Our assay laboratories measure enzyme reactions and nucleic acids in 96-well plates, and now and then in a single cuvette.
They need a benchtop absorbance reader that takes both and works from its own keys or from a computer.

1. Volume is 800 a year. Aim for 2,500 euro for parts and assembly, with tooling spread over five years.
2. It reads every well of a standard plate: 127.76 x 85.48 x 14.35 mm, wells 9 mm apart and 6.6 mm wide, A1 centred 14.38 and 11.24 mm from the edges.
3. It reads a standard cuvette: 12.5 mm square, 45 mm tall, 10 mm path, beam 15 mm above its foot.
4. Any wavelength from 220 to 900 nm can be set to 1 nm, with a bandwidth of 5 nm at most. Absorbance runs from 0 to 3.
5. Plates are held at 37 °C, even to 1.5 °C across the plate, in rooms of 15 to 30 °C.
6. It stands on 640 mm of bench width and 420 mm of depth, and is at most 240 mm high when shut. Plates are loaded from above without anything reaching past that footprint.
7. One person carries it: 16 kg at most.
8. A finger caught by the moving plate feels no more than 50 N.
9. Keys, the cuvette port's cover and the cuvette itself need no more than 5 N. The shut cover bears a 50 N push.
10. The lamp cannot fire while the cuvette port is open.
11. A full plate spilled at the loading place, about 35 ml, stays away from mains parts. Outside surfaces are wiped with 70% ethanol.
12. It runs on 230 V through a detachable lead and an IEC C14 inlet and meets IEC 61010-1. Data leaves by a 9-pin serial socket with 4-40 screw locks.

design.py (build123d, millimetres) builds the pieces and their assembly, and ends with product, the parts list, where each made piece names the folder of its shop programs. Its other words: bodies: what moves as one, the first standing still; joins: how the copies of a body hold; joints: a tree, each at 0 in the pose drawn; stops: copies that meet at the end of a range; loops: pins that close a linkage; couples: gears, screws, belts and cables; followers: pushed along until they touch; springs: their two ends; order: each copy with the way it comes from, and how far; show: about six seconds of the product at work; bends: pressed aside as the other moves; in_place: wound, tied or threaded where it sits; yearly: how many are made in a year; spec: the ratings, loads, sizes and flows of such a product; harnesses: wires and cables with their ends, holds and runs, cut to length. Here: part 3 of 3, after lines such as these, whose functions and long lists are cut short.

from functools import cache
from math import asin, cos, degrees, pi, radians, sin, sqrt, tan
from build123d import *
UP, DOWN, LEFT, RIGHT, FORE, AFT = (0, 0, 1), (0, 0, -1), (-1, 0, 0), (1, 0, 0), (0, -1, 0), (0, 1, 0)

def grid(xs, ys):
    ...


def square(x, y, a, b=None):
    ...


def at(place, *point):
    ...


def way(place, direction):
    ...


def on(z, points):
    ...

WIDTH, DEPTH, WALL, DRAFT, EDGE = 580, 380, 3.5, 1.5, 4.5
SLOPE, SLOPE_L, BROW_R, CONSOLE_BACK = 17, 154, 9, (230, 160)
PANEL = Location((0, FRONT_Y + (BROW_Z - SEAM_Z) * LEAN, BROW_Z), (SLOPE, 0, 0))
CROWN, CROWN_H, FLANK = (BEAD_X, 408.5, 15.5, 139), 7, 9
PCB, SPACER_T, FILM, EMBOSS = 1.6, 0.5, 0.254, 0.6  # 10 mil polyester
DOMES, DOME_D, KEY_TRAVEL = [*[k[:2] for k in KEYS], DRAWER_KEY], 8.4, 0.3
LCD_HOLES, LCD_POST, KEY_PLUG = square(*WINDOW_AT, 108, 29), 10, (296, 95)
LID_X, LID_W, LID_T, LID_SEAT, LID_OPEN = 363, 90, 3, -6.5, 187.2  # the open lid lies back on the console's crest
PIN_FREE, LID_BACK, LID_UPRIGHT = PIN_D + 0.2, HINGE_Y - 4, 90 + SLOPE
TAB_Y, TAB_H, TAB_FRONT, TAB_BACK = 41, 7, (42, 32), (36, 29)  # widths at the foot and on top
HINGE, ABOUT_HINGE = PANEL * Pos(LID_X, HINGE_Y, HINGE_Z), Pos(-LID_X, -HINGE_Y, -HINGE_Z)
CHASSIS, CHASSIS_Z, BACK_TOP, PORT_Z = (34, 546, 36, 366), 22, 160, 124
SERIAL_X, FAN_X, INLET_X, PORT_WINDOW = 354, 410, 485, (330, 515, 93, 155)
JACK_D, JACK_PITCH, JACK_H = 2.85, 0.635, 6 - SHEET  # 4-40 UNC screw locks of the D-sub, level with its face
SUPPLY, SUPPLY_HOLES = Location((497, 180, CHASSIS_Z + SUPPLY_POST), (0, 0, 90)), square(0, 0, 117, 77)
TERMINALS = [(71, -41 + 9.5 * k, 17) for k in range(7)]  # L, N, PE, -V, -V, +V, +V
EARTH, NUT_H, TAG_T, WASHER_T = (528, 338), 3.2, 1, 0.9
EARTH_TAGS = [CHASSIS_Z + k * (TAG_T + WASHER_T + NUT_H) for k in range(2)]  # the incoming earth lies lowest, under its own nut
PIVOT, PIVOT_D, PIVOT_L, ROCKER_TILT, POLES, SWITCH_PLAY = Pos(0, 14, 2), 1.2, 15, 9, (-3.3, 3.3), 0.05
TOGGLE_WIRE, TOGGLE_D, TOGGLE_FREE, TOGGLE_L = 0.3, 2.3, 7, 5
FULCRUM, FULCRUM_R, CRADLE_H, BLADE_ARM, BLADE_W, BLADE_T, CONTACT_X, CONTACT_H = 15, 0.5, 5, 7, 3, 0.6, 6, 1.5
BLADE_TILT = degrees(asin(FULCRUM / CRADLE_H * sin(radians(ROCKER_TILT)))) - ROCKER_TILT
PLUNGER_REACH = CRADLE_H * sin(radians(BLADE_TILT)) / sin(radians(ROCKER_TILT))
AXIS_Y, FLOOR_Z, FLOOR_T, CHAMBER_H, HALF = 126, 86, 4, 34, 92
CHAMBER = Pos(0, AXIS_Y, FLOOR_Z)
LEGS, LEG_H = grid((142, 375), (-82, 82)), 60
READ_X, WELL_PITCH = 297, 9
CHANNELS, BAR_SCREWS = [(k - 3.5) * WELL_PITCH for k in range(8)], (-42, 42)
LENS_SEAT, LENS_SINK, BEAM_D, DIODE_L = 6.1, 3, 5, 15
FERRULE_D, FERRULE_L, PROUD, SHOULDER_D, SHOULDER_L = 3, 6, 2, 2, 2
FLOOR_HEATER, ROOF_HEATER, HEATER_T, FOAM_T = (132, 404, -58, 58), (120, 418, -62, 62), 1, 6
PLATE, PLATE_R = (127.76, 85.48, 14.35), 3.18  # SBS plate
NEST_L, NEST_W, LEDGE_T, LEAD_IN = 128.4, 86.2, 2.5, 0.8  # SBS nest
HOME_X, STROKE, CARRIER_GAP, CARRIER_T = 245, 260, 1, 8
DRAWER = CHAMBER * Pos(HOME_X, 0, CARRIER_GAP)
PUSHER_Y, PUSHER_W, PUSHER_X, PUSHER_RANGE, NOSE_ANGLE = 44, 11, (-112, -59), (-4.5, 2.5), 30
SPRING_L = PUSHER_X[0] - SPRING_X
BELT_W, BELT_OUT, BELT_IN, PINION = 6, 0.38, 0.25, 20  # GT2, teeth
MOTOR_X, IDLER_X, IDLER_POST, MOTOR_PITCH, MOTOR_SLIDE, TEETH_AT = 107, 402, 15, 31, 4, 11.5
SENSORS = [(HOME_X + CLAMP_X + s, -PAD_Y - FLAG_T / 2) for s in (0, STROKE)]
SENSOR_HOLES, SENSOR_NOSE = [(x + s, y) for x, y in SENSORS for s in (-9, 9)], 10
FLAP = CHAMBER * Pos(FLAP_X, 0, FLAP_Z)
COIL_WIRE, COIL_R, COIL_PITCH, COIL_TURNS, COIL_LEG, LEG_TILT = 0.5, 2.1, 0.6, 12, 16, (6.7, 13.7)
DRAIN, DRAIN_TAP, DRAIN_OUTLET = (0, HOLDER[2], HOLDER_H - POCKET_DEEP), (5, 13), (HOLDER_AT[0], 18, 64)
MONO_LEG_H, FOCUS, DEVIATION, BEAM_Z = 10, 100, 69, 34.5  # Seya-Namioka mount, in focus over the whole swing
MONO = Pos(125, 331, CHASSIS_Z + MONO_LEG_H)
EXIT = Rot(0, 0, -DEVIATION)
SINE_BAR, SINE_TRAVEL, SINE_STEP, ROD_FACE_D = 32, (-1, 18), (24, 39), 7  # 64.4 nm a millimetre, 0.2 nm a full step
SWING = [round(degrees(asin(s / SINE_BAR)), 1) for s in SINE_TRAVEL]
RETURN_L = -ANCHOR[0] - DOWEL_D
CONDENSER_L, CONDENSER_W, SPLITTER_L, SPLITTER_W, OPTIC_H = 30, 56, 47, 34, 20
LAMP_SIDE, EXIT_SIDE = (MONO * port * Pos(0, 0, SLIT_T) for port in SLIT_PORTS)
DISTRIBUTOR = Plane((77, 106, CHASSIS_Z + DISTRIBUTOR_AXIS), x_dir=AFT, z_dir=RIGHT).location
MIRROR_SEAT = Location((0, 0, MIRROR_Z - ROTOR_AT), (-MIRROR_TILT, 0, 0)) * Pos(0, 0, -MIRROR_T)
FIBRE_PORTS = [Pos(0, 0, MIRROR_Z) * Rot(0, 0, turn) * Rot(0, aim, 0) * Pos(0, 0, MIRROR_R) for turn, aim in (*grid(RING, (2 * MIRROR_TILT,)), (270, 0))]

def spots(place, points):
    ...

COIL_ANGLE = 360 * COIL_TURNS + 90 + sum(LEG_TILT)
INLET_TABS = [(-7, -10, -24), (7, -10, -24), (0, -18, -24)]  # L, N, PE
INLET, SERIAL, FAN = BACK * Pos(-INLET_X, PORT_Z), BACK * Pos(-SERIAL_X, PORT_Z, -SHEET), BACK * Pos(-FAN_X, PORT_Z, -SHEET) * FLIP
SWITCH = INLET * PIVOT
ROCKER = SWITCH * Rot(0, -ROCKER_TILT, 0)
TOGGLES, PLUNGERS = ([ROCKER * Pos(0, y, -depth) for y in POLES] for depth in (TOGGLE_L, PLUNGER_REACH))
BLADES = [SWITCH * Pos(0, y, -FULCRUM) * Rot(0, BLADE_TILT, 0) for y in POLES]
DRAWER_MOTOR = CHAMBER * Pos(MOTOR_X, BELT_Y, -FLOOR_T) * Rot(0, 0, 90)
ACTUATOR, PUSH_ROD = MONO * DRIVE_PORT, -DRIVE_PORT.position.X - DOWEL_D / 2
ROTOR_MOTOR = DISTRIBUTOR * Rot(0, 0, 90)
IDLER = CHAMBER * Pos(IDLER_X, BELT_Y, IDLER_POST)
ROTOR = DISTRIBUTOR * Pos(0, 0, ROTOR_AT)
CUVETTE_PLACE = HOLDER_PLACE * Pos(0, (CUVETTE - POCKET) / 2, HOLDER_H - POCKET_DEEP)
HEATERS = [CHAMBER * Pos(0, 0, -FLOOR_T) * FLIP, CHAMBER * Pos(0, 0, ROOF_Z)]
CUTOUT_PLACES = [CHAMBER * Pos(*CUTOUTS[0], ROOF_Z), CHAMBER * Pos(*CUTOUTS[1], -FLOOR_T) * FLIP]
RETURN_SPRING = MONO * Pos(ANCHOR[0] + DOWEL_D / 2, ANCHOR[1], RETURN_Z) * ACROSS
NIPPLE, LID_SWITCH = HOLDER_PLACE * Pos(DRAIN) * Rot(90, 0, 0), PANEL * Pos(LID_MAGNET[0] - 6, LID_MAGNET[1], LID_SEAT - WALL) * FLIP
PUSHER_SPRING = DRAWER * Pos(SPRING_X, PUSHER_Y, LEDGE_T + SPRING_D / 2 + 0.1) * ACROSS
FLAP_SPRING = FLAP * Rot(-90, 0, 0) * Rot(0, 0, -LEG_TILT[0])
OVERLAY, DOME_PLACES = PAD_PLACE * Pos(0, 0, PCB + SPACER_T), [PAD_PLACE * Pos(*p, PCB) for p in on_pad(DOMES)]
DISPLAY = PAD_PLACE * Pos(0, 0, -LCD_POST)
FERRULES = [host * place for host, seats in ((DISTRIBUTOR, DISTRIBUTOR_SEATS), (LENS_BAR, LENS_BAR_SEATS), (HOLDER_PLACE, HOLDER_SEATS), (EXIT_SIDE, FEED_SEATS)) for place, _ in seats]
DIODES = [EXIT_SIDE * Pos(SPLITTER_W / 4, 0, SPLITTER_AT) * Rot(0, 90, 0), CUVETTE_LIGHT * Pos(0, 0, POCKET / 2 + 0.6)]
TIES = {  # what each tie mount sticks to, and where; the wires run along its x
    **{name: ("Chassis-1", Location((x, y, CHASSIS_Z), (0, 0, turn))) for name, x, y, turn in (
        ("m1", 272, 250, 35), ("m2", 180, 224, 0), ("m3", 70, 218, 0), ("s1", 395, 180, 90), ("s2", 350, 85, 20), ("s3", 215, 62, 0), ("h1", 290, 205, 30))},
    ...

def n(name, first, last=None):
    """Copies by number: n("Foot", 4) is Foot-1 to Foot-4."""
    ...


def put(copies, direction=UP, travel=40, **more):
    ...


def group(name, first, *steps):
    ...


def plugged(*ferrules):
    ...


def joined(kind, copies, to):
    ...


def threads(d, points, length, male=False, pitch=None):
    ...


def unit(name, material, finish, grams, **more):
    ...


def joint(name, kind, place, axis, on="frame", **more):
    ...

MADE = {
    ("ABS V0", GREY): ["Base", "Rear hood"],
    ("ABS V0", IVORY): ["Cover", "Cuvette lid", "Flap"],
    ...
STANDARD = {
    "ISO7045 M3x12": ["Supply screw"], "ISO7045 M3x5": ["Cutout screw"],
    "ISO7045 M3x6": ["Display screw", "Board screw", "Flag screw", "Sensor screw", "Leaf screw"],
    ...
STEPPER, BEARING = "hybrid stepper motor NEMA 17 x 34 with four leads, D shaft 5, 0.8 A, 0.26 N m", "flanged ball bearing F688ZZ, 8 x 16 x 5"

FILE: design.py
MAINS = ("IEC appliance inlet with switch and fuse, C14, 10 A, snap-in, 2 mm, prewired, with 5 x 20 fuse T3.15 A, "
         f"rocker 3 N, on compression springs {TOGGLE_WIRE} x {TOGGLE_D} x {TOGGLE_FREE}, free length {TOGGLE_FREE}, 1 N/mm")
AXIAL_FAN = "axial fan 60 x 60 x 25, 24 V 2 W, 38 m3/h"
LINEAR_STEPPER = "captive linear stepper actuator 36 mm, stroke 19, 0.003 a step, 0.8 A, 60 N, lapped flat tip, home switch, six leads"
ORIGIN = [(0, 0, 0)]
UNITS = {
    "Foot": unit("rubber foot 34 x 12 with steel washer, screw hole M4", "rubber", "grey rubber", 12),
    **{name: unit("metal snap dome switch 8.4, 2.8 N, 0.3 travel", "stainless spring steel 301", "stainless steel", 0.02) for name in ("Dome rim", "Dome button", "Dome crown")},
    "Hinge pin": unit("knurled hinge pin 3 x 28, straight knurl 3.2 x 10 at one end", "stainless steel 303", "stainless steel", 1.6),
    "Display standoff": unit("broaching standoff for circuit boards M3 x 10, knurled shank", "steel", "zinc steel", 1.4, threads=threads(3, ORIGIN, LCD_POST)),
    "Earth washer": unit("spring lock washer M4, DIN 127 B, 4.1 x 7.6 x 0.9", "zinc steel", "zinc steel", 0.19),
    "Display": unit("character LCD module 20 x 2, 116 x 37, I2C, 5 V 0.3 W", "glass", "#3c4650 plastic", 50),
    "Power supply": unit("enclosed power supply 24 V 150 W, 6.5 A, 159 x 97 x 30", "aluminium", "aluminium", 480, threads=threads(3, on(0, SUPPLY_HOLES), 2)),
    "Mains inlet": unit(MAINS, "pa6", "black plastic", 27),
    "Rocker": unit(MAINS, "pc", "black plastic", 1.5),
    "Switch spring": unit(MAINS, "spring steel", "zinc steel", 0.04),
    "Switch plunger": unit(MAINS, "pbt, glass-filled", "white plastic", 0.04),
    "Contact blade": unit(MAINS, "copper", "silver", 0.34),
    "Fan": unit(AXIAL_FAN, "pbt, glass-filled", "black plastic", 38),
    "Fan rotor": unit(AXIAL_FAN, "pbt, glass-filled", "black plastic", 26),
    "Serial socket": unit("D-sub 9 panel socket, solder cups, 4-40 UNC nuts", "steel", "zinc steel", 8, threads=threads(JACK_D, on(0, grid((-12.5, 12.5), (0,))), -4, pitch=JACK_PITCH)),
    "Jack post": unit("D-sub jack post 4-40 UNC, 4 + 6, for a socket behind a 2 mm panel", "brass", "nickel", 0.8, threads=threads(JACK_D, ORIGIN, -6, True, JACK_PITCH)),
    "Supply spacer": unit("aluminium round spacer M3 x 8, plain, outside 6", "aluminium 6061", "aluminium", 0.4),
    "Drain nipple": unit("hose nipple M5 for 4 mm bore, with sealing ring", "stainless steel 316", "stainless steel", 2, threads=threads(5, ORIGIN, -5, True)),
    "Lid switch": unit("reed proximity switch 23 x 14 x 6, normally open, self-adhesive, with leads", "pbt, glass-filled", "black plastic", 3),
    "Chamber standoff": unit("hexagon standoff M4 x 60, female-female", "stainless steel 303", "stainless steel", 18, threads=threads(4, [(0, 0, 0), (0, 0, LEG_H - 10)], 10)),
    "Optics standoff": unit("male-female hexagon standoff M4 x 10 + 8", "brass", "brass", 4, threads=threads(4, ORIGIN, -8, True) + threads(4, [(0, 0, MONO_LEG_H)], 1 - MONO_LEG_H)),
    "Idler post": unit("male-female hexagon standoff M4 x 15 + 8", "brass", "brass", 5, threads=threads(4, ORIGIN, -8, True) + threads(4, [(0, 0, IDLER_POST)], -10)),
    "Idler screw": unit("shoulder screw 5 x 10, M4, 12.9", "steel", "blackened steel", 4, threads=threads(4, ORIGIN, -8, True)),
    "Guide rod": unit("hardened and ground stainless shaft 8 f7 x 336", "stainless steel 420", "ground steel", 130),
    "Bush": unit("flanged plain bush 8 x 10 x 10, flange 15, plastic", "filled pa6 with solid lubricant", "dark grey plastic", 0.55),
    "End sensor": unit("slotted optical switch, 3.2 gap, 5 V, with three leads", "pc", "black plastic", 2),
    "Stepper": unit(STEPPER, "laminated steel", "black paint", 212, threads=threads(3, on(0, square(0, 0, MOTOR_PITCH)), -4.5)),
    "Stepper shaft": unit(STEPPER, "stainless steel 303", "ground steel", 8),
    "Pulley": unit("timing pulley GT2, 20 teeth, 6 mm belt, bore 5", "aluminium 6061", "aluminium", 6,
                   threads=[{"male": False, "d": 3, "pitch": 0.5, "from": (0, 2.5, 3.5), "to": (0, 8, 3.5)}]),
    "Actuator": unit(LINEAR_STEPPER, "steel", "zinc steel", 110),
    "Actuator rod": unit(LINEAR_STEPPER, "stainless steel 420", "ground steel", 11),
    "Grating shaft": unit("precision shoulder screw 8 g6 x 16, M6 x 7", "stainless steel 420", "ground steel", 13, threads=threads(6, ORIGIN, -7, True)),
    "Shim ring": unit("shim ring 8 x 11 x 1", "steel", "ground steel", 0.3),
    "Wave washer": unit("wave spring washer 8.1 x 11 x 0.15, 1.5 high free, 15 N at 1", "spring steel", "blackened steel", 0.05),
    "Sine pin": unit("hardened and ground pin 3 m6 x 18, with a neck for a spring", "steel", "ground steel", 1),
    "Anchor pin": unit("grooved pin with neck DIN 1469 C 3 x 12", "steel", "zinc steel", 0.6),
    "Idler": unit("idler pulley GT2, 20 teeth, with bearing, bore 5", "aluminium 6061", "aluminium", 4),
    "Drawer belt": unit("timing belt round-tooth 2 mm, 6 wide, endless, 630 long, 315 teeth", "rubber", "black rubber", 4.7, flexible=True),
    "Flap sleeve": unit("nylon spacer sleeve 3.2 x 6 x 20.5", "pa6", "white plastic", 0.5),
    "Floor heater": unit("self-adhesive silicone foil heater 272 x 116 with a window, 24 V 25 W, with 10k thermistor under the plate", "silicone", "orange rubber", 45),
    "Roof heater": unit("self-adhesive silicone foil heater 298 x 124 with two windows, 24 V 25 W, with 10k thermistor over the plate", "silicone", "orange rubber", 50),
    "Thermal cutout": unit("bimetal thermal cut-out on a flange, opens at 60 C, 10 A, 6.3 tabs", "phenolic", "black plastic", 6),
    "Bearing outer ring": unit(BEARING, "bearing steel", "ground steel", 2.6),
    "Bearing inner ring": unit(BEARING, "bearing steel", "ground steel", 1.8),
    "Grating": unit("toroidal holographic grating 25 x 25, 800 lines/mm, radii 121.4 and 78, for 100 mm arms at 69 degrees", "glass", "chrome", 10),
    "Blue order filter": unit("long-pass glass filter 360 nm, 14 x 25 x 1", "glass", "clear glass", 0.9),
    "Red order filter": unit("long-pass glass filter 570 nm, 17.5 x 25 x 1", "glass", "amber glass", 1.1),
    "Flash lamp": unit("xenon flash lamp module 24 V 5 W, 98 x 44 x 35, quartz side window, with trigger supply in its shield", "aluminium", "aluminium", 170),
    "Beam splitter": unit("fused silica window 10 x 10 x 1", "quartz glass", "clear glass", 0.2),
    "Floor window": unit("fused silica window 74 x 8 x 4", "quartz glass", "clear glass", 5),
    "Photodiode": unit("UV silicon photodiode in a 6 mm sleeve, with leads", "steel", "nickel", 1),
    "Mirror": unit("concave mirror 18, R50, UV aluminium", "glass", "chrome", 2),
    "Lens": unit("singlet lens 6 mm, plano-convex, f 10 mm, fused silica", "quartz glass", "clear glass", 0.14),
    "Collector lens": unit("singlet lens 8 mm, plano-convex, f 10 mm, fused silica", "quartz glass", "clear glass", 0.27),
    "Ferrule": unit("steel ferrule 3 x 8, potted on a silica fibre bundle and polished", "stainless steel 303", "stainless steel", 0.35),
    "Tie mount": unit("self-adhesive cable tie mount 19 x 19", "pa6", "white plastic", 0.7),
    "Microplate": unit("96-well SBS microplate, filled", "PS", "clear", 70, prop=True),
    "Cuvette": unit("cuvette 12.5 x 12.5 x 45, 10 mm path", "quartz glass", "clear glass", 8, prop=True),
}
PIECES = {**{name: {"folder": name.lower().replace(" ", "_"), "material": material, "finish": finish} for (material, finish), names in MADE.items() for name in names},
          **{name: {"bought": size} for size, names in STANDARD.items() for name in names}, **UNITS}
for springy in ("Overlay", "Flap spring", "Cuvette spring"):
    PIECES[springy]["flexible"] = True

BUTTONS = dict(zip([name + " key" for name in ("heat", "warmer", "longer", "reference", "mode", "cooler", "shorter", "read", "drawer")], [*n("Dome button", 8), "Dome crown-1"]))
OUT, BEAM_OUT = way(PANEL, UP), way(EXIT, RIGHT)
IN, BEAM_IN = way(PANEL, DOWN), way(EXIT, LEFT)
FIRST_READ, FEED = READ_X - HOME_X + 5.5 * WELL_PITCH, 2 * PINION / 360


def plug(ref, board="Main board-1", **more):
    return {"board": board, "ref": ref, **more}


def end(copy, by, point, out, **more):
    return {"on": copy, "by": by, "at": point, "out": out, **more}


def leads(copy, place, point, out):
    return end(copy, "lead", at(place, *point), way(place, out))


def wires(start, stop, nets, size="AWG26", amps=0.05, pin=1):
    colours = ("red", "black", "blue", "white", "orange", "grey")
    return [[net, f"{start}.{pin + k}", f"{stop}.{k + 1}", f"{size} {colours[k]}", amps] for k, net in enumerate(nets.split())]


def harness(name, after, ends, runs, breakouts={}, **conductors):
    holds = {tie: {"tie": MOUNTS[tie], "at": at(place, 0, 0, 6.7), "along": way(place, RIGHT)} for tie, (_, place) in TIES.items() if any(tie in run for run in runs)}
    return {"name": name, "after": after, "ends": ends, "holds": holds | breakouts, "runs": runs, **conductors}


def link(name, socket, far_end, run, nets, *size, after="Chassis screw-1"):
    return harness(name, after, {"a": socket, "b": far_end}, [["a", *run, "b"]], wires=wires("a", "b", nets, *size))


def diode_lead(name, ref, k, run):
    cable = {"kind": "coax RG178", "d": 1.8, "from": "a", "to": "b", "cores": [[f"PD_{name.upper()}", "1", "1", "white", 0.001], ["GND", "2", "2", "black", 0.001]]}
    return harness(f"{name} diode", "Chassis screw-1", {"a": plug(ref, keyed="label"), "b": leads(f"Photodiode-{k}", DIODES[k - 1], (0, 0, DIODE_L), UP)}, [["a", *run, "b"]], cables=[cable])


def heater(name, ref, foil, k, feed, runs):
    cutout = end(f"Thermal cutout-{k}", "spade 6.3", at(CUTOUT_PLACES[k - 1], 0, 0, 13), way(CUTOUT_PLACES[k - 1], UP), row=RIGHT, pitch=12)
    return harness(f"{name} heater", "Chassis screw-1", {"a": plug(ref, keyed="label"), "b": foil, "cutout": cutout}, runs,
                   wires=wires("a", "b", f"HEAT_24V {name} T_{name} GND".upper(), "AWG24", 1.1) + wires("a", "cutout", feed, "AWG22", 2.1, 5))


def fibre(k, *run):  # a bundle of silica strands, NA 0.22: 1 mm across, and 0.6 for the feed
    ends = {side: end(f"Ferrule-{j}", "mould", at(FERRULES[j - 1], 0, 0, FERRULE_L + PROUD), way(FERRULES[j - 1], UP)) for side, j in (("a", k), ("b", k + len(FIBRE_PORTS)))}
    return harness(f"Fibre {k}", ends["b"]["on"], ends, [["a", *run, "b"]], cables=[{"kind": "silica fibre", "d": 1.6, "from": "a", "to": "b"}])


MOUNTS, WIRED = dict(zip(TIES, n("Tie mount", len(TIES)))), "Chassis screw-1"
SCREWS, SERIAL_CUPS = spots(SUPPLY, TERMINALS), {str(pin): at(SERIAL, 2.74 * (3 - pin), 1.4, -7) for pin in (2, 3, 5)}
HARNESSES = [
    harness("Mains", "Rocker-1", {  # shrink sleeve ties live to neutral close to both ends, and the 24 V return is earthed
        **{f"inlet {core}": end("Mains inlet-1", "spade 4.8", at(INLET, *tab), FORE) for core, tab in zip("LNE", INLET_TABS)},
        **{f"supply {core}": end("Power supply-1", "ring M3.5", screw, AFT, row=UP) for core, screw in zip("LNEG", SCREWS)},
        "stud": end("Earth stud-1", "ring M4", (*EARTH, EARTH_TAGS[0]), LEFT, row=UP), "bond": end("Earth stud-1", "ring M4", (*EARTH, EARTH_TAGS[1]), FORE, row=UP, after="Earth nut-1")},
        [["inlet L", 27, "upper"], ["inlet N", 27, "upper"], {"via": ["upper", 90, "lower"], "cover": "shrink"}, ["lower", 20, "supply L"], ["lower", 20, "supply N"],
         ["inlet E", 135, "stud"], ["bond", 80, "supply E"], ["bond", 80, "supply G"]],
        {"upper": {"at": (INLET_X, 305, 113), "along": FORE}, "lower": {"at": (533, 280, 50), "along": FORE}},
        wires=[[net, a + ".1", b + ".1", "0.75 mm2 " + colour, 1.5] for net, a, b, colour in (
            ("L", "inlet L", "supply L", "brown"), ("N", "inlet N", "supply N", "blue"), ("PE", "inlet E", "stud", "green-yellow"),
            ("PE", "bond", "supply E", "green-yellow"), ("PE>GND", "bond", "supply G", "green-yellow"))]),
    link("24 V", plug("J1"), end("Power supply-1", "ring M3.5", SCREWS[5], AFT, row=UP, pins={"1": SCREWS[5], "2": SCREWS[4]}), [90], "+24V GND", "AWG18", 4),
    link("Fan", plug("J2"), leads("Fan-1", FAN, (-20, 30, 12), AFT), [70], "FAN_24V GND", "AWG26", 0.1),
    link("Lamp", plug("J3"), leads("Flash lamp-1", LAMP_SIDE, (0, 8, CONDENSER_L + 44), UP), [50], "LAMP_24V GND FLASH", "AWG24", 0.3),
    harness("Serial", WIRED, {"a": plug("J16"), "b": end("Serial socket-1", "solder", SERIAL_CUPS["3"], FORE, pins=SERIAL_CUPS)}, [["a", 105, "b"]],
            wires=[[net, start, f"b.{cup}", *size] for (net, start, _, *size), cup in zip(wires("a", "b", "RS_TX RS_RX GND"), SERIAL_CUPS)]),
    harness("Motors", WIRED, {
        **{f"j{k}": plug(f"J{k + 4}", keyed="label") for k in (1, 2, 3)}, "drawer": leads("Stepper-1", DRAWER_MOTOR, (21.15, 0, -29), RIGHT),
        "channel": leads("Stepper-2", ROTOR_MOTOR, (0, -21.15, -29), FORE), "grating": leads("Actuator-1", ACTUATOR, (-18, 0, 14), LEFT)},
        [["j1", 60, "m1", 105, "m2", 115, "m3", 85, "grating"], ["j2", 70, "m1"], ["j3", 90, "m1"], ["m2", 95, "drawer"], ["m3", 110, "channel"]],
        wires=[w for k, motor in enumerate(("drawer", "channel", "grating"), 1) for w in wires(f"j{k}", motor, f"M{k}A1 M{k}A2 M{k}B1 M{k}B2" + " INDEX GND" * (k == 3), amps=0.7)]),
    harness("Sensors", WIRED, {"a": plug("J13", fitted_in_place=True), **{name: leads(f"End sensor-{k + 1}", CHAMBER, (*SENSORS[k], -SENSOR_NOSE), DOWN) for k, name in enumerate(("home", "out"))}},
            [["a", 75, "s1", 125, "s2", 145, "s3", 125, "home"], ["s1", 150, "out"]], wires=wires("a", "home", "+5V GND HOME") + wires("a", "out", "+5V GND OUT", pin=4)),
    heater("Floor", "J9", leads("Floor heater-1", HEATERS[0], (250, FLOOR_HEATER[2], HEATER_T), FORE), 2, "HEAT_LINK HEAT_24V", [["a", 65, "h1", 85, "b"], ["a", 55, "cutout"]]),
    heater("Roof", "J8", leads("Roof heater-1", HEATERS[1], (222, ROOF_HEATER[3], HEATER_T), AFT), 1, "HEAT_IN HEAT_LINK",
           [["a", 185, (305, 229, 85), (262, 229, 105), "r1", 30, "b"], ["r1", 65, "cutout"]]),
    link("Detectors", plug("J12"), plug("J1", "Detector board-1"), [130, "r2", 80], "+5V GND SDA SCL CLEAR"),
    diode_lead("Reference", "J15", 1, [295]), diode_lead("Cuvette", "J14", 2, [125, (412, 232, 115), "r3", 130]),
    harness("Panel", "@keypad", {**{f"j{k}": plug(f"J{k}", after="@top", keyed="label") for k in (10, 11, 17)}, "keys": plug("J1", "Key board-1"),
                                 "lcd": leads("Display-1", DISPLAY, (54, 0, -PCB - 2.5), RIGHT), "lid": leads("Lid switch-1", LID_SWITCH, (-11.5, 0, 3), LEFT)},
            [["j10", 185, "c1", 120, "keys"], ["j11", 190, "c1"], ["j17", 195, "c1"], ["c1", 145, "lcd"], ["c1", 160, "c2", 65, "lid"]],
            wires=wires("j10", "keys", "ROW1 ROW2 ROW3 COL1 COL2 COL3") + wires("j11", "lcd", "+5V GND SDA SCL") + wires("j17", "lid", "REED LID")),
    harness("Drain", "@works", {"a": end("Drain nipple-1", "fitting", at(NIPPLE, 0, 0, 10), FORE), "b": end("Base-1", "fitting", DRAIN_OUTLET, UP)}, [["a", 105, "b"]],
            cables=[{"kind": "black PU hose 6x4", "d": 6, "from": "a", "to": "b"}]),
    *[fibre(k, 170, (READ_X - 35, AXIS_Y + y, CHASSIS_Z + 3)) for k, y in enumerate(CHANNELS, 1)],
    fibre(9, 290, (225, 135, 62), (268, 205, 58), (272, 250, 93), "f1", 170, (268, 150, 145), (282, 110, 158)),
    fibre(10, 120, (199, 142, 56)),
]


def act(name, joint_name, start, stop, grip, point, by, curve, source="worked"):
    return {"act": name, "joint": joint_name, "from": start, "to": stop, "grip": grip, "at": point, "hold": "Base-1", "by": by, "curve": curve, "source": source}


PLATE_GRIP, CUVETTE_GRIP = at(DRAWER, 0, 0, LEDGE_T + PLATE[2] - 4), at(CUVETTE_PLACE, 0, 0, 40)
TAB_GRIP, LEAF_GRIP = at(PANEL, LID_X, CROWN[2], TAB_H - 2), [["Cuvette spring-1", "Cuvette-1"]]
DOME_CURVE = [[0, 0], [0.15, 3.2], [0.27, 2.1], [KEY_TRAVEL, 3.7]]  # dome and film
LID_CURVE = [[0, 0.21], [SLOPE, 0.22], [LID_UPRIGHT, 0], [LID_OPEN, -0.21]]
CRADLES = [[f"Switch plunger-{k}", f"Contact blade-{k}"] for k in (1, 2)]
ROCKER_CURVE = [[0, 3.1], [4.5, 1.9], [ROCKER_TILT, 0.5], [13.5, -0.9], [17.5, -2.2], [2 * ROCKER_TILT, 1]]
ACTS = [
    act("switch on", "switch", 0, 2 * ROCKER_TILT, "Rocker-1", at(SWITCH, 7, 0, 4), [*n("Switch spring", 2), *CRADLES], ROCKER_CURVE),
    act("drawer key press", "drawer key", 0, KEY_TRAVEL, "Dome crown-1", at(DOME_PLACES[8], 0, 0, SPACER_T), ["bought snap dome"], DOME_CURVE, "usual for such domes"),
    act("key press", "read key", 0, KEY_TRAVEL, "Dome button-8", at(DOME_PLACES[7], 0, 0, SPACER_T + EMBOSS), ["bought snap dome"], DOME_CURVE, "usual for such domes"),
    act("plate in nest", "plate", 30, 0, "Microplate-1", PLATE_GRIP, [], [[30, -0.7], [0.2, -0.7], [0, 1]]),
    act("lift", "plate", 0, 30, "Microplate-1", PLATE_GRIP, [], [[0, 0.7], [30, 0.7]]),
    act("open the cuvette lid", "lid", 0, LID_OPEN, "Cuvette lid-1", TAB_GRIP, [], LID_CURVE),
    act("cuvette into holder", "cuvette", 40, 0, "Cuvette-1", CUVETTE_GRIP, LEAF_GRIP, [[40, -0.1], [18, -0.1], [15, 2], [13, 1.8], [0, 1.8]]),
    act("tube from hole", "cuvette", 0, 40, "Cuvette-1", CUVETTE_GRIP, LEAF_GRIP, [[0, 2], [15, 2], [18, 0.1], [40, 0.1]]),  # the cuvette from its holder
    act("shut the cuvette lid", "lid", LID_OPEN, 0, "Cuvette lid-1", TAB_GRIP, [], [[a, -f] for a, f in LID_CURVE[::-1]]),
]

product = {
    "name": "Absorbance microplate reader with cuvette port",
    "yearly": 800,
    "pieces": PIECES,
    "bodies": {
        "frame": ["Base-1"],
        "drawer": ["Carrier-1", "Carriage-1", "Belt clamp-1", "Flag-1", "Pusher spring-1", "Magnet-3", *n("Carriage screw", 4), *n("Bush", 4), *n("Clamp screw", 2), *n("Flag screw", 2)],
        "drawer motor": ["Stepper shaft-1", "Pulley-1", "Pulley set screw-1"],
        "idler": ["Idler-1"], "pusher": ["Pusher-1"], "plate": ["Microplate-1"],
        "flap": ["Flap-1"],
        "grating motor": ["Actuator rod-1"],
        "grating": ["Grating table-1", "Grating-1", "Grating shaft-1", "Sine pin-1", "Shim ring-1", "Wave washer-1", "Blue order filter-1", "Red order filter-1", *n("Bearing inner ring", 2)],
        "channel": ["Stepper shaft-2", "Mirror rotor-1", "Mirror-1", "Hub set screw-1"],
        "lid": ["Cuvette lid-1", "Magnet-1"], "cuvette": ["Cuvette-1"], "switch": ["Rocker-1", *n("Switch spring", 2)], "fan": ["Fan rotor-1"], **{key: [copy] for key, copy in BUTTONS.items()},
        **{f"plunger {k}": [f"Switch plunger-{k}"] for k in (1, 2)}, **{f"blade {k}": [f"Contact blade-{k}"] for k in (1, 2)},
    },

    "joins": [
        # Inserts are heat-set; nuts, stud and standoffs clinched or broached; keypad, domes, label, cap, heaters and foam stuck with adhesive film
        *joined("press", n("Insert", 6) + n("Hinge pin", 2), "Cover-1"), *joined("glue", ["Label-1", "Key board-1", "Lid switch-1"], "Cover-1"),
        *joined("press", n("Display standoff", 4), "Key board-1"), *joined("glue", ["Key spacer-1", *n("Dome rim", 9)], "Key board-1"),
        *joined("glue", ["Key spacer-1", "Pane-1"], "Overlay-1"),
        *joined("press", [*n("Chassis nut", 9), *n("Board standoff", 5), "Earth stud-1"], "Chassis-1"), *joined("snap", "Mains inlet-1", "Chassis-1"),
        *joined("press", n("Bush", 4), "Carriage-1"), *joined("press", n("Roof nut", 2), "Chamber roof-1"),
        *joined("glue", ["Chamber floor-1", "Floor insulation-1"], "Floor heater-1"), *joined("glue", ["Chamber roof-1", "Roof insulation-1"], "Roof heater-1"),
        *joined("press", [*n("Dowel", 4), "Anchor pin-1"], "Monochromator housing-1"), *joined("glue", n("Bearing outer ring", 2), "Monochromator housing-1"),
        *joined("press", "Sine pin-1", "Grating table-1"), *joined("glue", ["Grating-1", "Blue order filter-1", "Red order filter-1"], "Grating table-1"), *joined("glue", "Mirror-1", "Mirror rotor-1"),
        *joined("glue", n("Lens", 8), "Lens bar-1"), *joined("glue", n("Collector lens", 8), "Detector bar-1"), *joined("glue", "Floor window-1", "Chamber floor-1"),
        *joined("glue", ["Lens-9", "Photodiode-2", "Well gasket-1"], "Cuvette holder-1"), *joined("glue", "Lens-10", "Condenser block-1"),
        *joined("glue", ["Lens-11", "Photodiode-1", "Beam splitter-1", "Splitter cap-1"], "Splitter block-1"),
        *[[magnet, host, "glue"] for magnet, host in zip(n("Magnet", 3), ("Cuvette lid-1", "End wall-1", "Carriage-1"))],
        *[[MOUNTS[name], host, "glue"] for name, (host, _) in TIES.items()],
    ],
    "joints": [
        joint("drawer", "slide", DRAWER, RIGHT, range=[0, STROKE]),
        joint("drawer motor", "hinge", DRAWER_MOTOR, UP, range=[0, STROKE / FEED]),
        joint("idler", "hinge", IDLER, UP),
        joint("pusher", "slide", PUSHER_SPRING, RIGHT, "drawer", range=[PUSHER_RANGE[0], 0], holds_by="load"),  # its spring holds it on the plate; in an empty nest it goes 2.5 further
        joint("plate", "slide", DRAWER, UP, "drawer", range=[0, 150], loose=True, after={"drawer motor": STROKE / FEED, "drawer": STROKE}),
        joint("flap", "hinge", FLAP, AFT, range=[0, 90]),  # the carrier opens it a little less, and a finger a little more, down to the deck
        joint("grating motor", "slide", ACTUATOR, RIGHT, range=SINE_TRAVEL),
        joint("grating", "hinge", MONO, UP, range=SWING),
        joint("channel", "hinge", DISTRIBUTOR, RIGHT),
        joint("lid", "hinge", HINGE, LEFT, range=[0, LID_OPEN], holds_by="hand"),
        joint("cuvette", "slide", CUVETTE_PLACE, UP, range=[0, 200], loose=True, after={"lid": LID_OPEN}),
        joint("switch", "hinge", SWITCH, UP, range=[0, 2 * ROCKER_TILT], holds_by=CRADLES[0]),
        *[joint(f"plunger {k}", "slide", place, way(ROCKER, UP), "switch", range=[0, PLUNGER_REACH + CRADLE_H - FULCRUM]) for k, place in enumerate(PLUNGERS, 1)],
        *[joint(f"blade {k}", "hinge", place, DOWN, range=[0, 2 * BLADE_TILT]) for k, place in enumerate(BLADES, 1)],
        joint("fan", "hinge", FAN, AFT),
        *[joint(key, "slide", place, IN, range=[0, KEY_TRAVEL]) for key, place in zip(BUTTONS, DOME_PLACES)],
    ],
    "stops": [{"joint": name, "at": value, "between": pair} for name, value, *pair in [
        ("drawer", 0, "Bush-1", "End wall-1"), ("drawer", STROKE, "Bush-4", "Door frame-1"), ("flap", 0, "Flap-1", "Door frame-1"),
        ("pusher", PUSHER_RANGE[0], "Pusher-1", "Carrier-1"), ("pusher", 0, "Pusher-1", "Microplate-1"),
        *[("switch", value, "Contact blade-1", "Mains inlet-1") for value in (0, 2 * ROCKER_TILT)],
        *[(key, KEY_TRAVEL, copy, "Key board-1") for key, copy in BUTTONS.items()], *[("lid", value, "Cuvette lid-1", "Cover-1") for value in (0, LID_OPEN)]]],
    "loops": [{"between": [f"plunger {k}", f"blade {k}"], "at": at(place, 0, 0, 0), "axis": UP} for k, place in enumerate(PLUNGERS, 1)],
    "couples": [
        {"follows": "drawer", "drive": "drawer motor", "ratio": FEED, "between": ["Belt clamp-1", "Pulley-1"], "belt": "Drawer belt-1"},
        {"follows": "idler", "drive": "drawer motor", "between": ["Idler-1", "Pulley-1"], "belt": "Drawer belt-1"},
    ],
    "followers": [{"joint": "flap", "between": ["Flap-1", "Carrier-1"], "toward": -1},
                  {"joint": "pusher", "between": ["Pusher-1", "Door frame-1"], "toward": 1},
                  {"joint": "grating", "between": ["Sine pin-1", "Actuator rod-1"], "toward": -1}],
    "springs": [{"copy": "Pusher spring-1", "from": ["drawer", at(PUSHER_SPRING, 0, 0, 0)], "to": ["pusher", at(PUSHER_SPRING, 0, 0, SPRING_L)]},
                {"copy": "Return spring-1", "from": ["frame", at(RETURN_SPRING, 0, 0, 0)], "to": ["grating", at(RETURN_SPRING, 0, 0, RETURN_L)]},
                {"copy": "Flap spring-1", "from": ["frame", at(FLAP_SPRING * Rot(0, 0, COIL_ANGLE), COIL_R, COIL_LEG, COIL_PITCH * COIL_ANGLE / 360)],
                 "to": ["flap", at(FLAP_SPRING, COIL_R, -COIL_LEG, 0)]},
                *[{"copy": f"Switch spring-{k}", "from": ["switch", at(place, 0, 0, TOGGLE_L)], "to": [f"plunger {k}", at(place, 0, 0, 0)]} for k, place in enumerate(TOGGLES, 1)]],
    "bends": [["Cuvette spring-1", "Cuvette-1"]],
    "order": [
        # Plate and cuvette stand in the order, but it is the user who loads them
        # The fibres come with both ferrules on; they hang from the distributor until their far ends are plugged in, once all units are screwed down
        group("condenser", "Condenser block-1", put("Lens-10", LEFT)),
        group("splitter", "Splitter block-1", put("Lens-11", BEAM_IN), put("Beam splitter-1"), put("Splitter cap-1"), put("Photodiode-1", way(EXIT, AFT))),
        group("table", "Grating table-1", put("Sine pin-1")),
        group("monochromator", "Monochromator housing-1", put("Anchor pin-1", UP, 60), put(n("Dowel", 2), RIGHT), put(n("Dowel", 3, 4), BEAM_OUT),
              put(["Bearing outer ring-1", "Bearing inner ring-1"], UP, 60), put(["Bearing outer ring-2", "Bearing inner ring-2"], DOWN),
              put(["Shim ring-1", "Return spring-1"], UP, 60), put("@table", UP, 80), put("Wave washer-1", DOWN), put("Grating shaft-1", DOWN),
              put(["Actuator-1", "Actuator rod-1"], LEFT, 60), put(n("Grating motor screw", 2), LEFT, 60), put(n("Optics standoff", 3), DOWN),
              *[put(glass, UP, 60) for glass in ("Grating-1", "Blue order filter-1", "Red order filter-1")],
              put("Slit-1", RIGHT), put("@condenser", RIGHT), put(n("Block screw", 2), RIGHT), put("Flash lamp-1", RIGHT), put(n("Flange screw", 2), RIGHT, 60),
              put("Slit-2", BEAM_OUT, 140), put("@splitter", BEAM_OUT, 140), put(n("Block screw", 3, 4), BEAM_OUT, 140), put("Monochromator lid-1"), put(n("Lid screw", 4))),
        {"group": "rotor", "steps": [{"put": ["Stepper-2", "Stepper shaft-2"]}, put("Mirror rotor-1", RIGHT), put("Hub set screw-1"), put("Mirror-1", way(ROTOR * MIRROR_SEAT, UP))]},
        group("distributor", "Distributor housing-1", put("@rotor", LEFT), put(n("Block screw", 5, 8), RIGHT, 100), *plugged(*range(1, 11))),
        group("drawer", "Carrier-1", put("Pusher-1"), put("Pusher spring-1"), put("Carriage-1"), put(n("Carriage screw", 4)), put([*n("Bush", 2), "Magnet-3"], LEFT),
              put(n("Bush", 3, 4), RIGHT, 190), put("Flag-1", FORE), put(n("Flag screw", 2), FORE), put("Microplate-1")),
        group("end wall", "End wall-1", put("Magnet-2", RIGHT)),
        group("lens bar", "Lens bar-1", put(n("Lens", 8))),
        group("detectors", "Detector bar-1", put(n("Collector lens", 8), DOWN), put("Detector board-1"), put(n("Detector screw", 2))),
        group("holder", "Cuvette holder-1", put("Lens-9", RIGHT), put("Photodiode-2", RIGHT), put("Drain nipple-1", FORE), put("Well gasket-1"),
              put("Cuvette spring-1"), put("Leaf screw-1"), put("Cuvette-1")),
        group("roof", "Chamber roof-1", put(n("Roof nut", 2), DOWN, 50), put("Thermal cutout-1"), put(n("Cutout screw", 2)), put("Roof heater-1"), put("Roof insulation-1"), put(n("Tie mount", 8, 11)),
              put("@detectors"), put(n("Detector screw", 3, 4), DOWN, 60), put("@holder"), put(n("Holder screw", 2), DOWN, 60)),
        group("chamber", "Chamber floor-1", put("Floor heater-1", DOWN), put("Floor insulation-1", DOWN), put("@lens bar", DOWN), put(n("Lens bar screw", 2), DOWN),
              put("Floor window-1"), put("Thermal cutout-2", DOWN), put(n("Cutout screw", 3, 4), DOWN),
              put(n("End sensor", 2)), put(n("Sensor screw", 4)), put(["Stepper-1", "Stepper shaft-1"], DOWN, 50), put(n("Drawer motor screw", 4)), put("Pulley-1"),
              put("Pulley set screw-1", LEFT), put("Idler post-1"), put("Idler nut-1", DOWN), put("Idler-1"), put("Idler screw-1"), put("Door frame-1"), put(n("Floor screw", 3, 4), DOWN, 50),
              put("@drawer"), put(n("Guide rod", 2), LEFT, 350), put("@end wall", LEFT), put(n("Floor screw", 2), DOWN, 50),
              {"put": ["Drawer belt-1"], "in_place": "wound"}, put("Belt clamp-1"), put(n("Clamp screw", 2), AFT),
              put(n("Chamber standoff", 4), DOWN), put(n("Floor screw", 5, 8), UP, 50), put("@roof", UP, 60), put(n("Roof screw", 4), UP, 70),
              put("Flap-1", RIGHT), put("Flap spring-1", RIGHT), put(n("Flap sleeve", 2), RIGHT), put("Flap pin-1", FORE, 200), put(n("Flap clip", 2), RIGHT)),
        group("works", "Chassis-1", put(n("Chassis nut", 6) + n("Tie mount", 7), UP, 150), put(n("Chassis nut", 7, 9), FORE, 340), put([*n("Board standoff", 5), "Earth stud-1"], DOWN),
              put(n("Supply spacer", 4), UP, 150), put("Power supply-1", UP, 150), put(n("Supply screw", 4), DOWN), put("Main board-1", UP, 150), put(n("Board screw", 5), UP, 150),
              put(["Mains inlet-1", "Rocker-1", *n("Switch spring", 2), *n("Switch plunger", 2), *n("Contact blade", 2)], AFT),
              *[put(f"Earth {name}-{k}", UP, 150) for k in (1, 2) for name in ("washer", "nut")],
              put(["Fan-1", "Fan rotor-1"], UP, 80), put(n("Fan screw", 4), AFT, 50),
              put(n("Fan nut", 4), FORE, 320), put("Serial socket-1", FORE, 340), put(n("Jack post", 2), AFT),
              put("@monochromator", UP, 150), put("@distributor", UP, 150), put("@chamber", UP, 150), put(n("Chassis screw", 9), DOWN), *plugged(*range(11, 21))),
        group("keypad", "Key board-1", put(n("Display standoff", 4), IN), put("Display-1", IN), put(n("Display screw", 4), IN), put("Key spacer-1", OUT),
              put([*n("Dome rim", 9), *BUTTONS.values()], OUT), put("Overlay-1", OUT), put("Pane-1", OUT)),
        group("lid", "Cuvette lid-1", put("Magnet-1", IN)),
        group("top", "Cover-1", put(n("Insert", 6), DOWN, 100), put([*n("Tie mount", 12, 13), "Lid switch-1"], DOWN, 130), put("@keypad", OUT, 60), put("Label-1", OUT, 60), put("@lid", OUT, 60),
              {"put": ["Hinge pin-1"], "path": [(-29, 0, 0), (0, 0, 20)]}, put("Hinge pin-2", RIGHT, 210)),
        {"put": ["Base-1"]}, put("@works", UP, 150), put(n("Base screw", 2), DOWN), put(n("Foot", 4), DOWN), put(n("Foot screw", 4), DOWN),
        put("@top", UP, 130), put(n("Cover screw", 6), DOWN, 170), put("Rear hood-1", AFT, 160), put(n("Hood screw", 3), AFT),
    ],
    "harnesses": HARNESSES,
    "spec": {"size": [WIDTH, DEPTH, 211], "grams": 14000, "volts": 230, "watts": 100, "acts": ACTS,
             "mates": [["Carrier-1", "SBS nest"], ["Lens bar-1", "pitch 9"], ["Cuvette holder-1", "cuvette holder"]],
             "wetted": ["Microplate-1", "Cuvette-1"], "meets": ["water"], "range_c": [15, 45], "hot": {"Floor heater-1": 50, "Roof heater-1": 50},
             "loads": [{"joint": "lid", "newtons": 50}],
             "work": [{"drive": "drawer motor", "by": "motor", "out": "drawer", "travel": STROKE, "newtons": 10, "rated": 200},
                      {"drive": "grating motor", "by": "motor", "out": "grating", "travel": SWING[1] - SWING[0], "newtons": 50, "rated": 60}]},
    "show": [{"move": {"drawer motor": STROKE / FEED, "lid": LID_OPEN}, "seconds": 2},
             {"move": {"drawer motor": FIRST_READ / FEED, "lid": 0, "grating motor": 9}, "seconds": 2},
             {"light": True, "seconds": 0.5}, {"move": {"drawer motor": 0, "channel": 1440}, "seconds": 1.5, "steady": True}],
}
